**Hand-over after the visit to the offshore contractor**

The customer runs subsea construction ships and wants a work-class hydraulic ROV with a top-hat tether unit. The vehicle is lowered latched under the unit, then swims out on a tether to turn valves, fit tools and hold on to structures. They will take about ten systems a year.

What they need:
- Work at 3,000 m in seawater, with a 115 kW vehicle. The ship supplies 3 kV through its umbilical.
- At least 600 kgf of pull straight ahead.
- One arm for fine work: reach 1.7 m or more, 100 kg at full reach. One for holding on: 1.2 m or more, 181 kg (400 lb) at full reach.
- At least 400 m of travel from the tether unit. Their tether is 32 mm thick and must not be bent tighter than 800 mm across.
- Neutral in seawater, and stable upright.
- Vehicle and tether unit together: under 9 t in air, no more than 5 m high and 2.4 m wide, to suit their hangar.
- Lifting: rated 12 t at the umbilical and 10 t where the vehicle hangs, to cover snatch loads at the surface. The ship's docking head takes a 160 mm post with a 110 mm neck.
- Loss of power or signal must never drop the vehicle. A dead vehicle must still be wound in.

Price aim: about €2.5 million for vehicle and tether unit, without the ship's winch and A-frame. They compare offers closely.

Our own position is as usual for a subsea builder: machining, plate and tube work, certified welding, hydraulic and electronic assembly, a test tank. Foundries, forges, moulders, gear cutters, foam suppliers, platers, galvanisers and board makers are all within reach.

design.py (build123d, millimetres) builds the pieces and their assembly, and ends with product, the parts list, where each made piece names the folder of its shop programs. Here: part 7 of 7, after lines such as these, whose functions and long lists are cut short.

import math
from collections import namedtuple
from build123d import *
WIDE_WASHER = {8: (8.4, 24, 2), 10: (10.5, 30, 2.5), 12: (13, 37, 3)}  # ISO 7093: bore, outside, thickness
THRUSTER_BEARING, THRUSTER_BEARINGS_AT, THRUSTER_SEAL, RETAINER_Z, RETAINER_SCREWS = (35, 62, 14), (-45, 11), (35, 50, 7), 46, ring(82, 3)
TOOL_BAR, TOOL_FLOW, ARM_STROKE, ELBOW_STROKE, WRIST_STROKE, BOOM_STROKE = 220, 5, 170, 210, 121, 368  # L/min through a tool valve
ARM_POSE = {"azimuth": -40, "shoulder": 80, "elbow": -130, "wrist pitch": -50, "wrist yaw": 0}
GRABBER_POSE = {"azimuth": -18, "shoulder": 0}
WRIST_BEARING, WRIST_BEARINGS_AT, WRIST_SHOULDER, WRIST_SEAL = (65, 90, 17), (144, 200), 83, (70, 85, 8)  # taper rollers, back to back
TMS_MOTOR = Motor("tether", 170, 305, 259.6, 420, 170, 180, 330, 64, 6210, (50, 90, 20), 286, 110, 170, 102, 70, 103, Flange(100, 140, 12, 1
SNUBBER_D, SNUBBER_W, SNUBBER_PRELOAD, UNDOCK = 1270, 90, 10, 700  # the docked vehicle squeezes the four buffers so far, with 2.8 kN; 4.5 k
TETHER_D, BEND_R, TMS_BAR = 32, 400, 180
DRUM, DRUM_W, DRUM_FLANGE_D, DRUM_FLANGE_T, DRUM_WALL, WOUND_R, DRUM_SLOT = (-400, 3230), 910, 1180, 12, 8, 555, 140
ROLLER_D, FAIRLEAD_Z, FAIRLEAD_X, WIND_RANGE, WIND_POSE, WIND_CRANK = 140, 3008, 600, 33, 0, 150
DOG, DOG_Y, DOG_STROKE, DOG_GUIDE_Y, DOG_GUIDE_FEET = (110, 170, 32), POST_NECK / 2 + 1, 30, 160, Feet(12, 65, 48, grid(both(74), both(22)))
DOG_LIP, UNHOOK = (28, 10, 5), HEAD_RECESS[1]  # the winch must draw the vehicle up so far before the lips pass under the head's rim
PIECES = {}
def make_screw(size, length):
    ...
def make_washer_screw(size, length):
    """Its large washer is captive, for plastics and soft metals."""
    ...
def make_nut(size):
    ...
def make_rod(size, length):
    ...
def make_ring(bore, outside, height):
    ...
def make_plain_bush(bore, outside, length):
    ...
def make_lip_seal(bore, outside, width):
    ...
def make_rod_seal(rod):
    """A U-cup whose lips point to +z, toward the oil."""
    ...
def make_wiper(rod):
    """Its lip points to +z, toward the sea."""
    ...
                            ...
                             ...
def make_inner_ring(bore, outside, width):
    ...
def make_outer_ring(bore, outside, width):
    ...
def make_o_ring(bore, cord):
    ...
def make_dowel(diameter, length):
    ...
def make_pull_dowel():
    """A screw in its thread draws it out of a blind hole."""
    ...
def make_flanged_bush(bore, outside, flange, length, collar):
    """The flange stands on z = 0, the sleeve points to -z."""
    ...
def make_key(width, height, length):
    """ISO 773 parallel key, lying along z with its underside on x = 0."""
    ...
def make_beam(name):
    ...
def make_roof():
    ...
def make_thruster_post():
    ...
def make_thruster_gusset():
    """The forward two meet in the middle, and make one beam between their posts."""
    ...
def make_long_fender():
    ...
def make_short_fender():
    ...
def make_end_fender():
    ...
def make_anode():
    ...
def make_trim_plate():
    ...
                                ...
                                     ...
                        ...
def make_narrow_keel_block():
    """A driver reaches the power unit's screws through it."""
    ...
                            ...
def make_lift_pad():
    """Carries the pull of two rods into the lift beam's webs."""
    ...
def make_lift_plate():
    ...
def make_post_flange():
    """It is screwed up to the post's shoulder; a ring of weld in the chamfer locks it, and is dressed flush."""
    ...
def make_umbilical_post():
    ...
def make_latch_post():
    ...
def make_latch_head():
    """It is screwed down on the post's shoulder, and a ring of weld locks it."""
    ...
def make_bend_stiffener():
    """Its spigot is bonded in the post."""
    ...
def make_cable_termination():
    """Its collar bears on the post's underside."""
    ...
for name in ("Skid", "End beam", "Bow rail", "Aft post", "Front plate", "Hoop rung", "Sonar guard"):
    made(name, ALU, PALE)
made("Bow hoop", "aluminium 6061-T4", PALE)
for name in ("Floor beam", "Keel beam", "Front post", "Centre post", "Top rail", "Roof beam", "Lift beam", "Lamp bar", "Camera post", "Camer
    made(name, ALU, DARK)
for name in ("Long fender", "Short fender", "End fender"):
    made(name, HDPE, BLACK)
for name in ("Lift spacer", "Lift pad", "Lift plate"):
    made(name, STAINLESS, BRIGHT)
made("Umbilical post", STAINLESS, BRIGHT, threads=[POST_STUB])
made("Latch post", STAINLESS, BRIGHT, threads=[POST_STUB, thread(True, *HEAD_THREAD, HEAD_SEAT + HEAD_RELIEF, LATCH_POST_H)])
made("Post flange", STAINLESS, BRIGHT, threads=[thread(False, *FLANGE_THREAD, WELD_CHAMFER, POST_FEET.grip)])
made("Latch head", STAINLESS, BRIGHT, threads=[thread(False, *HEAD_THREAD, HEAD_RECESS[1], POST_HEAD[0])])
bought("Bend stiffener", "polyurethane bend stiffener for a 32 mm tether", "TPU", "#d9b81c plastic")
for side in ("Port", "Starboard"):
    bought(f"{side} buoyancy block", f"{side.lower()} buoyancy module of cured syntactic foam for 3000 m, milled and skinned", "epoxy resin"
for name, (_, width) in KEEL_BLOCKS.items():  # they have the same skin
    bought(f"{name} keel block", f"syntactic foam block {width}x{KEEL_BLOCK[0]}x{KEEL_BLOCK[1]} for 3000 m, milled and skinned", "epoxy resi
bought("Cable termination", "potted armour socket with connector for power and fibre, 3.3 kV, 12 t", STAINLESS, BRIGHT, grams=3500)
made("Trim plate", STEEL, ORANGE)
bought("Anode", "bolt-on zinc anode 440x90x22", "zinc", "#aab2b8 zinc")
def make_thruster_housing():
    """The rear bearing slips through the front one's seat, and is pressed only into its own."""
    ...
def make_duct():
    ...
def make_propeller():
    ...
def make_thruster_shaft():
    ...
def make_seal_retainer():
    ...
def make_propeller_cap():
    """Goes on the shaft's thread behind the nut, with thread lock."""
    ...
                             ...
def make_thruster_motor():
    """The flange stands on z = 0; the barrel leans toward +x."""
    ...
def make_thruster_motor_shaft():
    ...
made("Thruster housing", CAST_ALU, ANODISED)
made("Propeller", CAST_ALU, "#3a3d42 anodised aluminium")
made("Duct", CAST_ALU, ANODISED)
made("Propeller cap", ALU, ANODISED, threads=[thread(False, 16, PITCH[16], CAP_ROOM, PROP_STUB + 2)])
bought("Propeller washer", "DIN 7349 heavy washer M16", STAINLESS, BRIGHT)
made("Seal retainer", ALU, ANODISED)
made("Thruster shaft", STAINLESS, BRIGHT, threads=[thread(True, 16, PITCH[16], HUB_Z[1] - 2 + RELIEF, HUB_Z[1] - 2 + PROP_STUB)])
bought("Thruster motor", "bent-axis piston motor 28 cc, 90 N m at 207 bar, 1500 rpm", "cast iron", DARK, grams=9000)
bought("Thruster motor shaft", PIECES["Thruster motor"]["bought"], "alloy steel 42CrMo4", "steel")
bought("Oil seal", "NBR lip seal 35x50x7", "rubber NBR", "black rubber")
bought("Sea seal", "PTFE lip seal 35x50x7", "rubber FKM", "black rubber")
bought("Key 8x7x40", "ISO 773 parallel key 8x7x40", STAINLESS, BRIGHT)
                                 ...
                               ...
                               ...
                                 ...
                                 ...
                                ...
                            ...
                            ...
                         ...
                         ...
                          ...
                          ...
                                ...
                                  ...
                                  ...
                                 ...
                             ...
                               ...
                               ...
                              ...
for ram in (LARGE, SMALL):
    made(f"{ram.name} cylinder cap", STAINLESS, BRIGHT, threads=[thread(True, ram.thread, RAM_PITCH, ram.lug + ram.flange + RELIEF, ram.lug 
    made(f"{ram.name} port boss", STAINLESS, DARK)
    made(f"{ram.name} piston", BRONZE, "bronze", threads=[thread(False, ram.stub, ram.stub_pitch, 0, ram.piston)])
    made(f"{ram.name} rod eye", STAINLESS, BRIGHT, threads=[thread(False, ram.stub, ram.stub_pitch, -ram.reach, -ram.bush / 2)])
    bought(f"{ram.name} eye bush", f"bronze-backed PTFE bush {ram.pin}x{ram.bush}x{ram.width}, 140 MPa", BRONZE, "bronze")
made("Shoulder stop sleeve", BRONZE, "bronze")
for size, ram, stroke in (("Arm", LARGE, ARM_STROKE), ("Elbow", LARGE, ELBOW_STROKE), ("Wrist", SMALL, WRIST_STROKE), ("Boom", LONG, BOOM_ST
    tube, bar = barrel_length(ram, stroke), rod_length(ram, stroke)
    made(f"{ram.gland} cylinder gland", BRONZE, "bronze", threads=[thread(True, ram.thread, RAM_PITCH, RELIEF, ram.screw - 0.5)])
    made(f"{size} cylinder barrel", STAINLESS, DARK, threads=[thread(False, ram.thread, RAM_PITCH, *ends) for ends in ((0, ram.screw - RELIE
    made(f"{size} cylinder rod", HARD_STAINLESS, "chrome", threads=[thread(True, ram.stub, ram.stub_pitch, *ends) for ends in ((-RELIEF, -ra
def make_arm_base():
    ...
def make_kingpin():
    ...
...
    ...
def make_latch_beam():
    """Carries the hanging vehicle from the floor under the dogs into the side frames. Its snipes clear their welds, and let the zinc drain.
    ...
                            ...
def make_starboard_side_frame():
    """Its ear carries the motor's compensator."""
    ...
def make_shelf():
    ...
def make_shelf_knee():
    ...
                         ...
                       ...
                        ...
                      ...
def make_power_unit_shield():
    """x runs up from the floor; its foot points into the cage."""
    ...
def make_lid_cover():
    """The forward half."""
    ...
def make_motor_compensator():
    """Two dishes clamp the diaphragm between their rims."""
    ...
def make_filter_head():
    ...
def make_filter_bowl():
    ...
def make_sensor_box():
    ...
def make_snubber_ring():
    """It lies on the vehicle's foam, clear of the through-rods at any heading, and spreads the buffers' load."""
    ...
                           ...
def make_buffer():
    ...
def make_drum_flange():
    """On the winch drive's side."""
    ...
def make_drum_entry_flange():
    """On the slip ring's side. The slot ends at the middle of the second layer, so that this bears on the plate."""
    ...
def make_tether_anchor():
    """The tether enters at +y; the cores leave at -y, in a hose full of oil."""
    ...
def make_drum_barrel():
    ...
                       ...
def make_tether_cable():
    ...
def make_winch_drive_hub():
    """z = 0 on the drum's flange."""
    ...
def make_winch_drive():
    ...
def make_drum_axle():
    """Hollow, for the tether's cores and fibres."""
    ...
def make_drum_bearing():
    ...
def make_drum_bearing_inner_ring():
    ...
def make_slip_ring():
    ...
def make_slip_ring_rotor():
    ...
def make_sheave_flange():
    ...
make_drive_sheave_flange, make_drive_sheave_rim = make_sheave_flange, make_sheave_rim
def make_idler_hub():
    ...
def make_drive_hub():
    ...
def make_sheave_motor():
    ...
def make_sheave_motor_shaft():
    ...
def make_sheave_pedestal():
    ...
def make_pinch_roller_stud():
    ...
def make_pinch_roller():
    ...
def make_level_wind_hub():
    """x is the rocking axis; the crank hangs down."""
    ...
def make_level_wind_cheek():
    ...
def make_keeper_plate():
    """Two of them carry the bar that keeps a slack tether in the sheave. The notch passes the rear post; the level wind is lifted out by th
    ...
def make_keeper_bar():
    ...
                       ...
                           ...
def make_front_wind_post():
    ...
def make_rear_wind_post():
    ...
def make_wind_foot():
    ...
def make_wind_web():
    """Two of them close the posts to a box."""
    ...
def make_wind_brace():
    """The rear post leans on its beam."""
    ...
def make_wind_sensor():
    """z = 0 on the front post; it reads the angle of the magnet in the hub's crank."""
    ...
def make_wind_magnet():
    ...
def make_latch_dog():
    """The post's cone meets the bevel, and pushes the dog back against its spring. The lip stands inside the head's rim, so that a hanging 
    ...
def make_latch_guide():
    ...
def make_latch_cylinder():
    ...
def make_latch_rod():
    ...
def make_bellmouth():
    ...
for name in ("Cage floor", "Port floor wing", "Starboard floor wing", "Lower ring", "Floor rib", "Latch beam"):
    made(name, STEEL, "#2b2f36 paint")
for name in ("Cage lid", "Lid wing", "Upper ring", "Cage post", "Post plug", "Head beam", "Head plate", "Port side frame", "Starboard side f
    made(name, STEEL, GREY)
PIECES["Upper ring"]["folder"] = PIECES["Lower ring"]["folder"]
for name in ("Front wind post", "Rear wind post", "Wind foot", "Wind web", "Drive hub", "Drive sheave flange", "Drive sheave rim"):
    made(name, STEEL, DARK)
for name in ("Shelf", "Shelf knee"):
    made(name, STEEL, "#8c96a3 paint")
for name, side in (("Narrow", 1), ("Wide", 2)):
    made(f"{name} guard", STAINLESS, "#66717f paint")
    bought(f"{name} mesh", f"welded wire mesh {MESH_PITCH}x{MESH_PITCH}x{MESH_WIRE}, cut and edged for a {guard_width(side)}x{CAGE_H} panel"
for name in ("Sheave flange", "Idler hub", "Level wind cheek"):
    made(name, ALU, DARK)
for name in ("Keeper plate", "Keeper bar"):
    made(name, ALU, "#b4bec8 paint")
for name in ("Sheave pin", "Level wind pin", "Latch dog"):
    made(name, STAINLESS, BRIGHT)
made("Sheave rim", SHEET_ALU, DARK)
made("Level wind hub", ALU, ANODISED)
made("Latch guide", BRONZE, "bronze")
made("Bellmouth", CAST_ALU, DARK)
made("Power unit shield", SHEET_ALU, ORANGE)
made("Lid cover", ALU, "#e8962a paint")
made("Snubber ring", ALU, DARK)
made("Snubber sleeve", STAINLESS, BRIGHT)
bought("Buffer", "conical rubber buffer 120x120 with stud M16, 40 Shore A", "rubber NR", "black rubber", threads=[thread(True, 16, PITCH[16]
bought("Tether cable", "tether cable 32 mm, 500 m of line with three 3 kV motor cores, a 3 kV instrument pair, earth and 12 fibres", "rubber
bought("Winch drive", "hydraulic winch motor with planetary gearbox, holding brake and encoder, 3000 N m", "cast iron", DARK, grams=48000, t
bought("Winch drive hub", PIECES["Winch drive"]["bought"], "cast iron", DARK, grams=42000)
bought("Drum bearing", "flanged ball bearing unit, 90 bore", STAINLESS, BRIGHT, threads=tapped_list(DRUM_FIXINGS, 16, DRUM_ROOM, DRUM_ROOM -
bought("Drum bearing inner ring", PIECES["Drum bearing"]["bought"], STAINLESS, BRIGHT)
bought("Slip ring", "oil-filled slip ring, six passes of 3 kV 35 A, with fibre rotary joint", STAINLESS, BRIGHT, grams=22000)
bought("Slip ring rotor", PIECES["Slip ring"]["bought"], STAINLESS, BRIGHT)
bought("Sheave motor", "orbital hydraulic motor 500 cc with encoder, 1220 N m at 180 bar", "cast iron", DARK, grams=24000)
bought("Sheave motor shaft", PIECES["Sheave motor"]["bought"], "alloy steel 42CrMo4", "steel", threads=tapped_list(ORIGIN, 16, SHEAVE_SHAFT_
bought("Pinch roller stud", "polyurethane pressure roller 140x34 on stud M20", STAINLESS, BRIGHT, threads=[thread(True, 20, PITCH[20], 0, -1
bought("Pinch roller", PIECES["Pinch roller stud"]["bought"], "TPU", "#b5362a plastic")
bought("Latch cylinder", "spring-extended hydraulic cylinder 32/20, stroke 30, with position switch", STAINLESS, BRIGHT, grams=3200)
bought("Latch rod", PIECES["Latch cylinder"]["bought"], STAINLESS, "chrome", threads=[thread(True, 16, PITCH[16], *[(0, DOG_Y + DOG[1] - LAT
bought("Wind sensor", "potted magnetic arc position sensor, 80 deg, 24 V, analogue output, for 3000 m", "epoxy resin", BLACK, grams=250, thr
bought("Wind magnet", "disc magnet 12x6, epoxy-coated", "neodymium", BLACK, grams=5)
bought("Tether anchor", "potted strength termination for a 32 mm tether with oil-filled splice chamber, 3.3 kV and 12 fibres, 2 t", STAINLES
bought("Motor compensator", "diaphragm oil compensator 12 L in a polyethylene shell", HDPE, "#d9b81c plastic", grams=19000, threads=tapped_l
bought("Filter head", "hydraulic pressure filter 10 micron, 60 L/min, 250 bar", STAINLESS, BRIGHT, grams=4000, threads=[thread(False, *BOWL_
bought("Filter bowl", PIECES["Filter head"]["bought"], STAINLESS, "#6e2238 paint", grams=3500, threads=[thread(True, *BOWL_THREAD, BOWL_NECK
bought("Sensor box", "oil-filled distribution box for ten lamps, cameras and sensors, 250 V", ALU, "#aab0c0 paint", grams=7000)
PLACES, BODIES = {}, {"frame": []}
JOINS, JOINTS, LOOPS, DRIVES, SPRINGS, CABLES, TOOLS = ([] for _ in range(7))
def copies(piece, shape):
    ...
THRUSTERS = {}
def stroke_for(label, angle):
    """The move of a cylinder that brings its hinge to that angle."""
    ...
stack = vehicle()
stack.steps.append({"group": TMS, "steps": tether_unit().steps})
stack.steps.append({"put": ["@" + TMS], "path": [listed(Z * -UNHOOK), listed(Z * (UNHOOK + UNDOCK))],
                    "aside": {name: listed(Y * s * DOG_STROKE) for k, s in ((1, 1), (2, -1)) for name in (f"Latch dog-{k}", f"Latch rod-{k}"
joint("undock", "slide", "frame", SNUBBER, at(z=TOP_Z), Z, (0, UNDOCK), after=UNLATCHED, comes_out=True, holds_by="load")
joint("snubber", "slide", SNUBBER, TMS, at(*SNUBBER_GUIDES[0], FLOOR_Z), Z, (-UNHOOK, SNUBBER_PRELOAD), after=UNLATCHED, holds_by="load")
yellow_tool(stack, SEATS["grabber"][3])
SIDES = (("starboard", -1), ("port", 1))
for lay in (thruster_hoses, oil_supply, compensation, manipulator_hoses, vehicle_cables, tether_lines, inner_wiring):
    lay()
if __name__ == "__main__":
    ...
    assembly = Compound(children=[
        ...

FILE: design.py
        *copies("Manifold", make_manifold()),  # Manifold
        *copies("Tool valve", make_tool_valve()),  # Tool valve
        *copies("Valve driver board", make_valve_driver_board()),  # Valve driver board
        *copies("Screw M3x8, thread lock", make_screw(3, 8)),  # Screw M3x8, thread lock
        *copies("Pack seal", make_pack_seal()),  # Pack seal
        *copies("Pack cover", make_pack_cover()),  # Pack cover
        *copies("Screw M6x25, thread lock", make_screw(6, 25)),  # Screw M6x25, thread lock
        *copies("Large port plug", make_large_port_plug()),  # Large port plug
        *copies("Lamp", make_lamp()),  # Lamp
        *copies("Camera", make_camera()),  # Camera
        *copies("Flood lamp", make_flood_lamp()),  # Flood lamp
        *copies("Zoom camera", make_zoom_camera()),  # Zoom camera
        *copies("Sonar", make_sonar()),  # Sonar
        *copies("Beacon", make_beacon()),  # Beacon
        *copies("Altimeter", make_altimeter()),  # Altimeter
        *copies("Rotary actuator", make_rotary_actuator()),  # Rotary actuator
        *copies("Actuator output", make_actuator_output()),  # Actuator output
        *copies("Pan bracket", make_pan_bracket()),  # Pan bracket
        *copies("Screw M8x20, thread lock", make_screw(8, 20)),  # Screw M8x20, thread lock
        *copies("Camera cradle", make_camera_cradle()),  # Camera cradle
        *copies("Arm base", make_arm_base()),  # Arm base
        *copies("Kingpin", make_kingpin()),  # Kingpin
        *copies("Turret", make_turret()),  # Turret
        *copies("Kingpin bush", make_flanged_bush(*FLANGED["Kingpin bush"])),  # Kingpin bush
        *copies("Link bush", make_flanged_bush(*FLANGED["Link bush"])),  # Link bush
        *copies("Large cylinder gland", make_large_cylinder_gland()),  # Large cylinder gland
        *copies("O-ring 45x3", make_o_ring(45, 3)),  # O-ring 45x3
        *copies("Rod seal 25", make_rod_seal(25)),  # Rod seal 25
        *copies("Wiper 25", make_wiper(25)),  # Wiper 25
        *copies("Arm cylinder rod", make_arm_cylinder_rod()),  # Arm cylinder rod
        *copies("Large piston", make_large_piston()),  # Large piston
        *copies("Piston seal 50", make_piston_seal(50)),  # Piston seal 50
        *copies("Large rod eye", make_large_rod_eye()),  # Large rod eye
        *copies("Large eye bush", make_plain_bush(25, 28, 53)),  # Large eye bush
        *copies("Large cylinder cap", make_large_cylinder_cap()),  # Large cylinder cap
        *copies("Arm cylinder barrel", make_arm_cylinder_barrel()),  # Arm cylinder barrel
        *copies("Large port boss", make_large_port_boss()),  # Large port boss
        *copies("Kingpin cap", make_kingpin_cap()),  # Kingpin cap
        *copies("Screw M16x30, thread lock", make_screw(16, 30)),  # Screw M16x30, thread lock
        *copies("Slew anchor", make_slew_anchor()),  # Slew anchor
        *copies("Screw M10x35, thread lock", make_screw(10, 35)),  # Screw M10x35, thread lock
        *copies("Dowel pin 12x40", make_dowel(12, 40)),  # Dowel pin 12x40
        *copies("Dowel pin 25x90", make_dowel(25, 90)),  # Dowel pin 25x90
        *copies("Upper arm plate", make_upper_arm_plate()),  # Upper arm plate
        *copies("Upper arm spacer", make_upper_arm_spacer()),  # Upper arm spacer
        *copies("Upper arm pin", make_upper_arm_pin()),  # Upper arm pin
        *copies("Wide washer M10", make_ring(*WIDE_WASHER[10])),  # Wide washer M10
        *copies("Screw M10x20, thread lock", make_screw(10, 20)),  # Screw M10x20, thread lock
        *copies("Large eye sleeve", make_large_eye_sleeve()),  # Large eye sleeve
        *copies("Forearm plate", make_forearm_plate()),  # Forearm plate
        *copies("Anchor spacer", make_anchor_spacer()),  # Anchor spacer
        *copies("Forearm spacer", make_forearm_spacer()),  # Forearm spacer
        *copies("Wrist knuckle", make_wrist_knuckle()),  # Wrist knuckle
        *copies("Wrist spindle", make_wrist_spindle()),  # Wrist spindle
        *copies("Oilway plug, thread lock", make_oilway_plug()),  # Oilway plug, thread lock
        *copies("Wrist nose", make_wrist_nose()),  # Wrist nose
        *copies("Wrist lip seal", make_lip_seal(70, 85, 8)),  # Wrist lip seal
        *copies("Bearing 32913 outer ring", make_outer_ring(*WRIST_BEARING)),  # Bearing 32913 outer ring
        *copies("Bearing 32913 inner ring", make_inner_ring(*WRIST_BEARING)),  # Bearing 32913 inner ring
        *copies("Wrist housing", make_wrist_housing()),  # Wrist housing
        *copies("Rotary seal 65", make_rotary_seal(65)),  # Rotary seal 65
        *copies("Spindle nut", make_spindle_nut()),  # Spindle nut
        *copies("Screw M6x40, thread lock", make_screw(6, 40)),  # Screw M6x40, thread lock
        *copies("Wrist yoke", make_wrist_yoke()),  # Wrist yoke
        *copies("O-ring 9x2", make_o_ring(9, 2)),  # O-ring 9x2
        *copies("Wrist motor", make_wrist_motor()),  # Wrist motor
        *copies("Wrist motor shaft", make_wrist_motor_shaft()),  # Wrist motor shaft
        *copies("Screw M8x30, thread lock", make_screw(8, 30)),  # Screw M8x30, thread lock
        *copies("Palm", make_palm()),  # Palm
        *copies("Jaw gland", make_jaw_gland()),  # Jaw gland
        *copies("Rod seal 20", make_rod_seal(20)),  # Rod seal 20
        *copies("Wiper 20", make_wiper(20)),  # Wiper 20
        *copies("Jaw rod", make_jaw_rod()),  # Jaw rod
        *copies("Screw M8x25, thread lock", make_screw(8, 25)),  # Screw M8x25, thread lock
        *copies("Arm finger", make_arm_finger()),  # Arm finger
        *copies("Finger bush", make_plain_bush(16, 18, 40)),  # Finger bush
        *copies("Dowel pin 16x80", make_dowel(16, 80)),  # Dowel pin 16x80
        *copies("Small cylinder gland", make_small_cylinder_gland()),  # Small cylinder gland
        *copies("O-ring 36x2.5", make_o_ring(36, 2.5)),  # O-ring 36x2.5
        *copies("Wrist cylinder rod", make_wrist_cylinder_rod()),  # Wrist cylinder rod
        *copies("Small piston", make_small_piston()),  # Small piston
        *copies("Piston seal 40", make_piston_seal(40)),  # Piston seal 40
        *copies("Small rod eye", make_small_rod_eye()),  # Small rod eye
        *copies("Small eye bush", make_plain_bush(16, 18, 22)),  # Small eye bush
        *copies("Small cylinder cap", make_small_cylinder_cap()),  # Small cylinder cap
        *copies("Wrist cylinder barrel", make_wrist_cylinder_barrel()),  # Wrist cylinder barrel
        *copies("Small port boss", make_small_port_boss()),  # Small port boss
        *copies("Pull dowel", make_pull_dowel()),  # Pull dowel
        *copies("Dowel pin 25x140", make_dowel(25, 140)),  # Dowel pin 25x140
        *copies("Dowel pin 16x50", make_dowel(16, 50)),  # Dowel pin 16x50
        *copies("Dowel pin 16x90", make_dowel(16, 90)),  # Dowel pin 16x90
        *copies("Elbow cylinder rod", make_elbow_cylinder_rod()),  # Elbow cylinder rod
        *copies("Elbow cylinder barrel", make_elbow_cylinder_barrel()),  # Elbow cylinder barrel
        *copies("Cowl pillar", make_cowl_pillar()),  # Cowl pillar
        *copies("Upper arm cowl", make_upper_arm_cowl()),  # Upper arm cowl
        *copies("Forearm cowl", make_forearm_cowl()),  # Forearm cowl
        *copies("Screw M8x10, thread lock", make_screw(8, 10)),  # Screw M8x10, thread lock
        *copies("Outer boom", make_outer_boom()),  # Outer boom
        *copies("Boom cheek", make_boom_cheek()),  # Boom cheek
        *copies("Inner boom", make_inner_boom()),  # Inner boom
        *copies("Boom flange", make_boom_flange()),  # Boom flange
        *copies("Wear button", make_wear_button()),  # Wear button
        *copies("Boom nose", make_boom_nose()),  # Boom nose
        *copies("Wrist back plate", make_wrist_back_plate()),  # Wrist back plate
        *copies("Grabber middle finger", make_grabber_middle_finger()),  # Grabber middle finger
        *copies("Grabber twin finger", make_grabber_twin_finger()),  # Grabber twin finger
        *copies("Screw M10x40, thread lock", make_screw(10, 40)),  # Screw M10x40, thread lock
        *copies("Wear screw", make_wear_screw()),  # Wear screw
        *copies("Boom cylinder gland", make_boom_cylinder_gland()),  # Boom cylinder gland
        *copies("Boom cylinder rod", make_boom_cylinder_rod()),  # Boom cylinder rod
        *copies("Boom cylinder barrel", make_boom_cylinder_barrel()),  # Boom cylinder barrel
        *copies("Boom bracket", make_boom_bracket()),  # Boom bracket
        *copies("Boom cowl", make_boom_cowl()),  # Boom cowl
        *copies("Dowel pin 12x20", make_dowel(12, 20)),  # Dowel pin 12x20
        *copies("Shoulder stop sleeve", make_shoulder_stop_sleeve()),  # Shoulder stop sleeve
        *copies("Screw M12x35, thread lock", make_screw(12, 35)),  # Screw M12x35, thread lock
        *copies("Roof", make_roof()),  # Roof
        *copies("Thruster post", make_thruster_post()),  # Thruster post
        *copies("Thruster gusset", make_thruster_gusset()),  # Thruster gusset
        *copies("Motor valve", make_motor_valve()),  # Motor valve
        *copies("Thruster housing", make_thruster_housing()),  # Thruster housing
        *copies("Thruster shaft", make_thruster_shaft()),  # Thruster shaft
        *copies("Bearing 6007 outer ring", make_outer_ring(35, 62, 14)),  # Bearing 6007 outer ring
        *copies("Bearing 6007 inner ring", make_inner_ring(35, 62, 14)),  # Bearing 6007 inner ring
        *copies("Seal retainer", make_seal_retainer()),  # Seal retainer
        *copies("Oil seal", make_lip_seal(*THRUSTER_SEAL)),  # Oil seal
        *copies("Sea seal", make_lip_seal(*THRUSTER_SEAL)),  # Sea seal
        *copies("O-ring 58.8x2", make_o_ring(58.8, 2)),  # O-ring 58.8x2
        *copies("Key 8x7x40", make_key(8, 7, 40)),  # Key 8x7x40
        *copies("Propeller", make_propeller()),  # Propeller
        *copies("Propeller washer", make_propeller_washer()),  # Propeller washer
        *copies("Nut M16, thread lock", make_nut(16)),  # Nut M16, thread lock
        *copies("Propeller cap", make_propeller_cap()),  # Propeller cap
        *copies("Duct", make_duct()),  # Duct
        *copies("Screw M8x40, thread lock", make_screw(8, 40)),  # Screw M8x40, thread lock
        *copies("Screw M8x110, thread lock", make_screw(8, 110)),  # Screw M8x110, thread lock
        *copies("O-ring 80x2", make_o_ring(80, 2)),  # O-ring 80x2
        *copies("Thruster motor", make_thruster_motor()),  # Thruster motor
        *copies("Thruster motor shaft", make_thruster_motor_shaft()),  # Thruster motor shaft
        *copies("Compensator", make_compensator()),  # Compensator
        *copies("Screw M12x20, thread lock", make_screw(12, 20)),  # Screw M12x20, thread lock
        *copies("Port buoyancy block", make_port_buoyancy_block()),  # Port buoyancy block
        *copies("Tie rod M12x715", make_rod(12, 715)),  # Tie rod M12x715
        *copies("Wide washer M12", make_ring(*WIDE_WASHER[12])),  # Wide washer M12
        *copies("Nut M12, thread lock", make_nut(12)),  # Nut M12, thread lock
        *copies("Narrow keel block", make_narrow_keel_block()),  # Narrow keel block
        *copies("Wide keel block", make_wide_keel_block()),  # Wide keel block
        *copies("Starboard buoyancy block", make_starboard_buoyancy_block()),  # Starboard buoyancy block
        *copies("Lift spacer", make_lift_spacer()),  # Lift spacer
        *copies("Lift plate", make_lift_plate()),  # Lift plate
        *copies("Tie rod M20x745", make_rod(20, 745)),  # Tie rod M20x745
        *copies("Lift pad", make_lift_pad()),  # Lift pad
        *copies("Nut M20, thread lock", make_nut(20)),  # Nut M20, thread lock
        *copies("Latch post", make_latch_post()),  # Latch post
        *copies("Latch head", make_latch_head()),  # Latch head
        *copies("Post flange", make_post_flange()),  # Post flange
        *copies("Bend stiffener", make_bend_stiffener()),  # Bend stiffener
        *copies("Cable termination", make_cable_termination()),  # Cable termination
        *copies("Long fender", make_long_fender()),  # Long fender
        *copies("Short fender", make_short_fender()),  # Short fender
        *copies("Washer screw M8x20, thread lock", make_washer_screw(8, 20)),  # Washer screw M8x20, thread lock
        *copies("Anode", make_anode()),  # Anode
        *copies("Trim plate", make_trim_plate()),  # Trim plate
        *copies("End fender", make_end_fender()),  # End fender
        *copies("Cage floor", make_cage_floor()),  # Cage floor
        *copies("Port floor wing", make_port_floor_wing()),  # Port floor wing
        *copies("Starboard floor wing", make_starboard_floor_wing()),  # Starboard floor wing
        *copies("Floor rib", make_beam("Floor rib")),  # Floor rib
        *copies("Lower ring", make_lower_ring()),  # Lower ring
        *copies("Starboard side frame", make_starboard_side_frame()),  # Starboard side frame
        *copies("Port side frame", make_port_side_frame()),  # Port side frame
        *copies("Latch beam", make_latch_beam()),  # Latch beam
        *copies("Wind brace", make_wind_brace()),  # Wind brace
        *copies("Shelf", make_shelf()),  # Shelf
        *copies("Shelf knee", make_shelf_knee()),  # Shelf knee
        *copies("Sheave pedestal", make_sheave_pedestal()),  # Sheave pedestal
        *copies("Cage post", make_cage_post()),  # Cage post
        *copies("Post plug", make_post_plug()),  # Post plug
        *copies("Cage lid", make_cage_lid()),  # Cage lid
        *copies("Lid wing", make_lid_wing()),  # Lid wing
        *copies("Head beam", make_beam("Head beam")),  # Head beam
        *copies("Head plate", make_head_plate()),  # Head plate
        *copies("Upper ring", make_upper_ring()),  # Upper ring
        *copies("Bellmouth", make_bellmouth()),  # Bellmouth
        *copies("Screw M10x45, thread lock", make_screw(10, 45)),  # Screw M10x45, thread lock
        *copies("Latch cylinder", make_latch_cylinder()),  # Latch cylinder
        *copies("Latch rod", make_latch_rod()),  # Latch rod
        *copies("Latch dog", make_latch_dog()),  # Latch dog
        *copies("Latch guide", make_latch_guide()),  # Latch guide
        *copies("Screw M12x65, thread lock", make_screw(12, 65)),  # Screw M12x65, thread lock
        *copies("Buffer", make_buffer()),  # Buffer
        *copies("Snubber ring", make_snubber_ring()),  # Snubber ring
        *copies("Snubber sleeve", make_snubber_sleeve()),  # Snubber sleeve
        *copies("Snubber bush", make_flanged_bush(*FLANGED["Snubber bush"])),  # Snubber bush
        *copies("Washer screw M12x160, thread lock", make_washer_screw(12, 160)),  # Washer screw M12x160, thread lock
        *copies("Sheave motor", make_sheave_motor()),  # Sheave motor
        *copies("Sheave motor shaft", make_sheave_motor_shaft()),  # Sheave motor shaft
        *copies("Drive hub", make_drive_hub()),  # Drive hub
        *copies("Drive sheave flange", make_drive_sheave_flange()),  # Drive sheave flange
        *copies("Drive sheave rim", make_drive_sheave_rim()),  # Drive sheave rim
        *copies("Pinch roller stud", make_pinch_roller_stud()),  # Pinch roller stud
        *copies("Pinch roller", make_pinch_roller()),  # Pinch roller
        *copies("Wind foot", make_wind_foot()),  # Wind foot
        *copies("Rear wind post", make_rear_wind_post()),  # Rear wind post
        *copies("Front wind post", make_front_wind_post()),  # Front wind post
        *copies("Wind web", make_wind_web()),  # Wind web
        *copies("Level wind hub", make_level_wind_hub()),  # Level wind hub
        *copies("Wind magnet", make_wind_magnet()),  # Wind magnet
        *copies("Level wind cheek", make_level_wind_cheek()),  # Level wind cheek
        *copies("Keeper plate", make_keeper_plate()),  # Keeper plate
        *copies("Keeper bar", make_keeper_bar()),  # Keeper bar
        *copies("Idler hub", make_idler_hub()),  # Idler hub
        *copies("Sheave flange", make_sheave_flange()),  # Sheave flange
        *copies("Sheave rim", make_sheave_rim()),  # Sheave rim
        *copies("Sheave pin", make_sheave_pin()),  # Sheave pin
        *copies("Level wind pin", make_level_wind_pin()),  # Level wind pin
        *copies("Wind sensor", make_wind_sensor()),  # Wind sensor
        *copies("Screw M6x30, thread lock", make_screw(6, 30)),  # Screw M6x30, thread lock
        *copies("Drum barrel", make_drum_barrel()),  # Drum barrel
        *copies("Drum flange", make_drum_flange()),  # Drum flange
        *copies("Drum entry flange", make_drum_entry_flange()),  # Drum entry flange
        *copies("Drum axle", make_drum_axle()),  # Drum axle
        *copies("Winch drive", make_winch_drive()),  # Winch drive
        *copies("Winch drive hub", make_winch_drive_hub()),  # Winch drive hub
        *copies("Screw M12x30, thread lock", make_screw(12, 30)),  # Screw M12x30, thread lock
        *copies("Drum bearing", make_drum_bearing()),  # Drum bearing
        *copies("Drum bearing inner ring", make_drum_bearing_inner_ring()),  # Drum bearing inner ring
        *copies("Tether cable", make_tether_cable()),  # Tether cable
        *copies("Tether anchor", make_tether_anchor()),  # Tether anchor
        *copies("Slip ring", make_slip_ring()),  # Slip ring
        *copies("Slip ring rotor", make_slip_ring_rotor()),  # Slip ring rotor
        *copies("Screw M16x60, thread lock", make_screw(16, 60)),  # Screw M16x60, thread lock
        *copies("Tether motor shell", make_tether_motor_shell()),  # Tether motor shell
        *copies("Tether stator", stator(TMS_MOTOR)),  # Tether stator
        *copies("Tether rotor shaft", make_tether_rotor_shaft()),  # Tether rotor shaft
        *copies("Tether rotor", cage_rotor(TMS_MOTOR)),  # Tether rotor
        *copies("Bearing 6210 outer ring", make_outer_ring(*TMS_MOTOR.bearing)),  # Bearing 6210 outer ring
        *copies("Bearing 6210 inner ring", make_inner_ring(*TMS_MOTOR.bearing)),  # Bearing 6210 inner ring
        *copies("Tether end bell", make_tether_end_bell()),  # Tether end bell
        *copies("O-ring 260x4", make_o_ring(260, 4)),  # O-ring 260x4
        *copies("O-ring 100x3", make_o_ring(100, 3)),  # O-ring 100x3
        *copies("Bell cover", make_bell_cover()),  # Bell cover
        *copies("Tether pump", make_tether_pump()),  # Tether pump
        *copies("Tether pump shaft", pump_shaft(TMS_MOTOR.flange)),  # Tether pump shaft
        *copies("Screw M12x40, thread lock", make_screw(12, 40)),  # Screw M12x40, thread lock
        *copies("Motor compensator", make_motor_compensator()),  # Motor compensator
        *copies("Filter head", make_filter_head()),  # Filter head
        *copies("Filter bowl", make_filter_bowl()),  # Filter bowl
        *copies("Sensor box", make_sensor_box()),  # Sensor box
        *copies("Latch valve", make_latch_valve()),  # Latch valve
        *copies("Screw M16x50, thread lock", make_screw(16, 50)),  # Screw M16x50, thread lock
        *copies("Umbilical post", make_umbilical_post()),  # Umbilical post
        *copies("Lid cover", make_lid_cover()),  # Lid cover
        *copies("Narrow guard", make_narrow_guard()),  # Narrow guard
        *copies("Narrow mesh", make_narrow_mesh()),  # Narrow mesh
        *copies("Wide guard", make_wide_guard()),  # Wide guard
        *copies("Wide mesh", make_wide_mesh()),  # Wide mesh
        *copies("Power unit shield", make_power_unit_shield()),  # Power unit shield
        *copies("Tool head", make_tool_head()),  # Tool head
        *copies("Tool stem", make_tool_stem()),  # Tool stem
        *copies("Tool foot", make_tool_foot()),  # Tool foot
        *copies("Tool handle", make_tool_handle()),  # Tool handle
    ])

    latches = lambda stroke: {f"{side} latch": stroke for side, _ in SIDES}
    arm_at = lambda *angles: {k: v for name, angle in zip(ARM_POSE, angles) for k, v in stroke_for(f"arm {name}", angle).items()}
    grabber_at = lambda *angles: {k: v for name, angle in zip(GRABBER_POSE, angles) for k, v in stroke_for(f"grabber {name}", angle).items()}
    heads = lambda pan, tilt: {"upper head pan": pan, "upper head tilt": tilt, "lower head pan": -pan, "lower head tilt": tilt}
    running = lambda seconds: {name: 720 * seconds for name in (*THRUSTERS, "pump motor", "tether pump motor")}
    paying_out = lambda length: {"snubber": min(length, SNUBBER_PRELOAD), "undock": max(0, length - SNUBBER_PRELOAD), "drum": round(math.degrees(length / WOUND_R)), **dict.fromkeys(("drive sheave", "level wind sheave"), round(-math.degrees(length / BEND_R))), **stroke_for("level wind", WIND_POSE - length / 40)}
    jaw = next(j["range"][1] for j in JOINTS if j["name"] == "arm jaw")

    product = {
        "name": "Work-class hydraulic ROV with top-hat tether management system",
        "yearly": 10,

        "pieces": {name: PIECES[name] for name in PLACES},
        "bodies": BODIES, "joins": JOINS, "joints": JOINTS, "loops": LOOPS, "springs": SPRINGS, "drives": DRIVES, "tools": TOOLS,
        "balances": True,
        # The cylinders' anchors are screwed down first; then their dowel holes are reamed through both pieces.
        "tolerances": {"together": [["Outer boom", "Boom bracket"], ["Arm base", "Slew anchor"], ["Rear wind post", "Slew anchor"]]},
        # Four 3 kV circuits come from the ship, each on cores and terminals of its own, with its own contactor and insulation monitor there; the stop button opens both motors' contactors.
        #   Pump motor, 3 phases, 115 kW, 28 A, and vehicle instruments, 1 phase, 1 A: umbilical > tether box > slip ring > tether > termination box > motor, and > the vehicle's two transformers.
        #   Tether power unit, 3 phases, 17 kW, 4 A, and tether instruments, 1 phase, 0.4 A: umbilical > tether box > power unit, and > the tether unit's transformer.
        #   So the instruments run with the motors off, and a dead vehicle can be wound in. Without power the valves centre, the check valves hold, and the latch valves vent, so the latch shuts.
        # 220 V, 10 A from each transformer: the power supply in each can, and through the cans, side boxes and sensor box nine and three lamps of 150 W, whose own dimmers the controller boards set.
        #   The umbilical's earth core reaches a screw in each box, can and motor.
        # 24 V, 25 A from each power supply: controller board, multiplexer, cameras, sonar, beacon, gyro, altimeter, and a valve driver board (8 A) in each pack.
        # Fibre: umbilical > tether > termination box > multiplexers > RS485 > controller boards > RS485 > valve driver boards, each with ten bridges of 1 A and a leak probe.
        #   These boards lie in oil at the sea's pressure, so no part on them has a cavity: their capacitors are ceramic, and their clock is a moulded silicon oscillator.
        #   A valve's two coils hang on one bridge, each behind its own steering diode, so the current's sense picks the coil.
        # Starboard controller board: four bridges of 1.5 A and four potentiometer inputs for the camera heads.
        # Tether controller board, through the sensor box: both encoders, the latch switches, and on a potentiometer input the level wind's sensor; it servos that angle to the drum's turns, 2.3 degrees for each.
        # Oil: main pump (207 bar, 206 L/min) > filter > thruster pack > seven thrusters > return filter > pump; the valves share the flow, which runs four at full speed; drains > port reservoir;
        #   auxiliary pump (220 bar) > filter > tool packs > seven arm and five grabber functions > return filter > pump; drains > starboard reservoir;
        #   each of these two pumps bleeds a little through its water separator to its reservoir;
        #   tether pump (180 bar) > filter > tether pack > drum, drive sheave, level wind and two latch cylinders > pump; drains > tether reservoir.
        #   The reservoirs keep the pumps' inlets, the case drains, the winch's gearbox and the wrists above the sea's pressure; the compensators do so for the motors, transformers, boxes, packs and slip ring.
        "cables": CABLES,
        "order": stack.steps,
        "show": [
            {"move": paying_out(-UNHOOK), "seconds": 0.25},
            {"move": latches(DOG_STROKE), "seconds": 0.25},
            {"move": paying_out(600) | running(1) | heads(60, 20) | arm_at(0, 45, -75, 0, 0) | grabber_at(-30, 8) | {"arm jaw": jaw}, "seconds": 1},
            {"move": heads(-110, 5) | arm_at(30, 25, -20, -25, -35) | grabber_at(-30, 15) | {"grabber extension": BOOM_STROKE, "grabber wrist roll": 15, "arm wrist roll": 90}, "seconds": 1.25},
            {"move": {"arm jaw": 0, "arm wrist roll": 360}, "seconds": 1},
            {"move": running(2) | paying_out(-UNHOOK) | heads(0, 0) | arm_at(*ARM_POSE.values()) | grabber_at(*GRABBER_POSE.values()) | {"grabber extension": 0, "grabber wrist roll": 0}, "seconds": 1},
            {"move": latches(0), "seconds": 0.25},
            {"move": paying_out(0), "seconds": 0.25},
        ],
        # In the sea the vehicle is neutral with all its trim lead on, its centre of buoyancy 330 above its centre of mass; the tether unit hangs on the umbilical with 2.7 t.
        "spec": {"grams": 7580000, "depth_m": 3000, "volts": 3000, "watts": 132000, "ip": 68, "use": "marine, wet",
                 "loads": [{"in": f"{size} cylinder barrel-1", "bar": TOOL_BAR} for size in ("Arm", "Elbow", "Wrist", "Boom")]},
    }
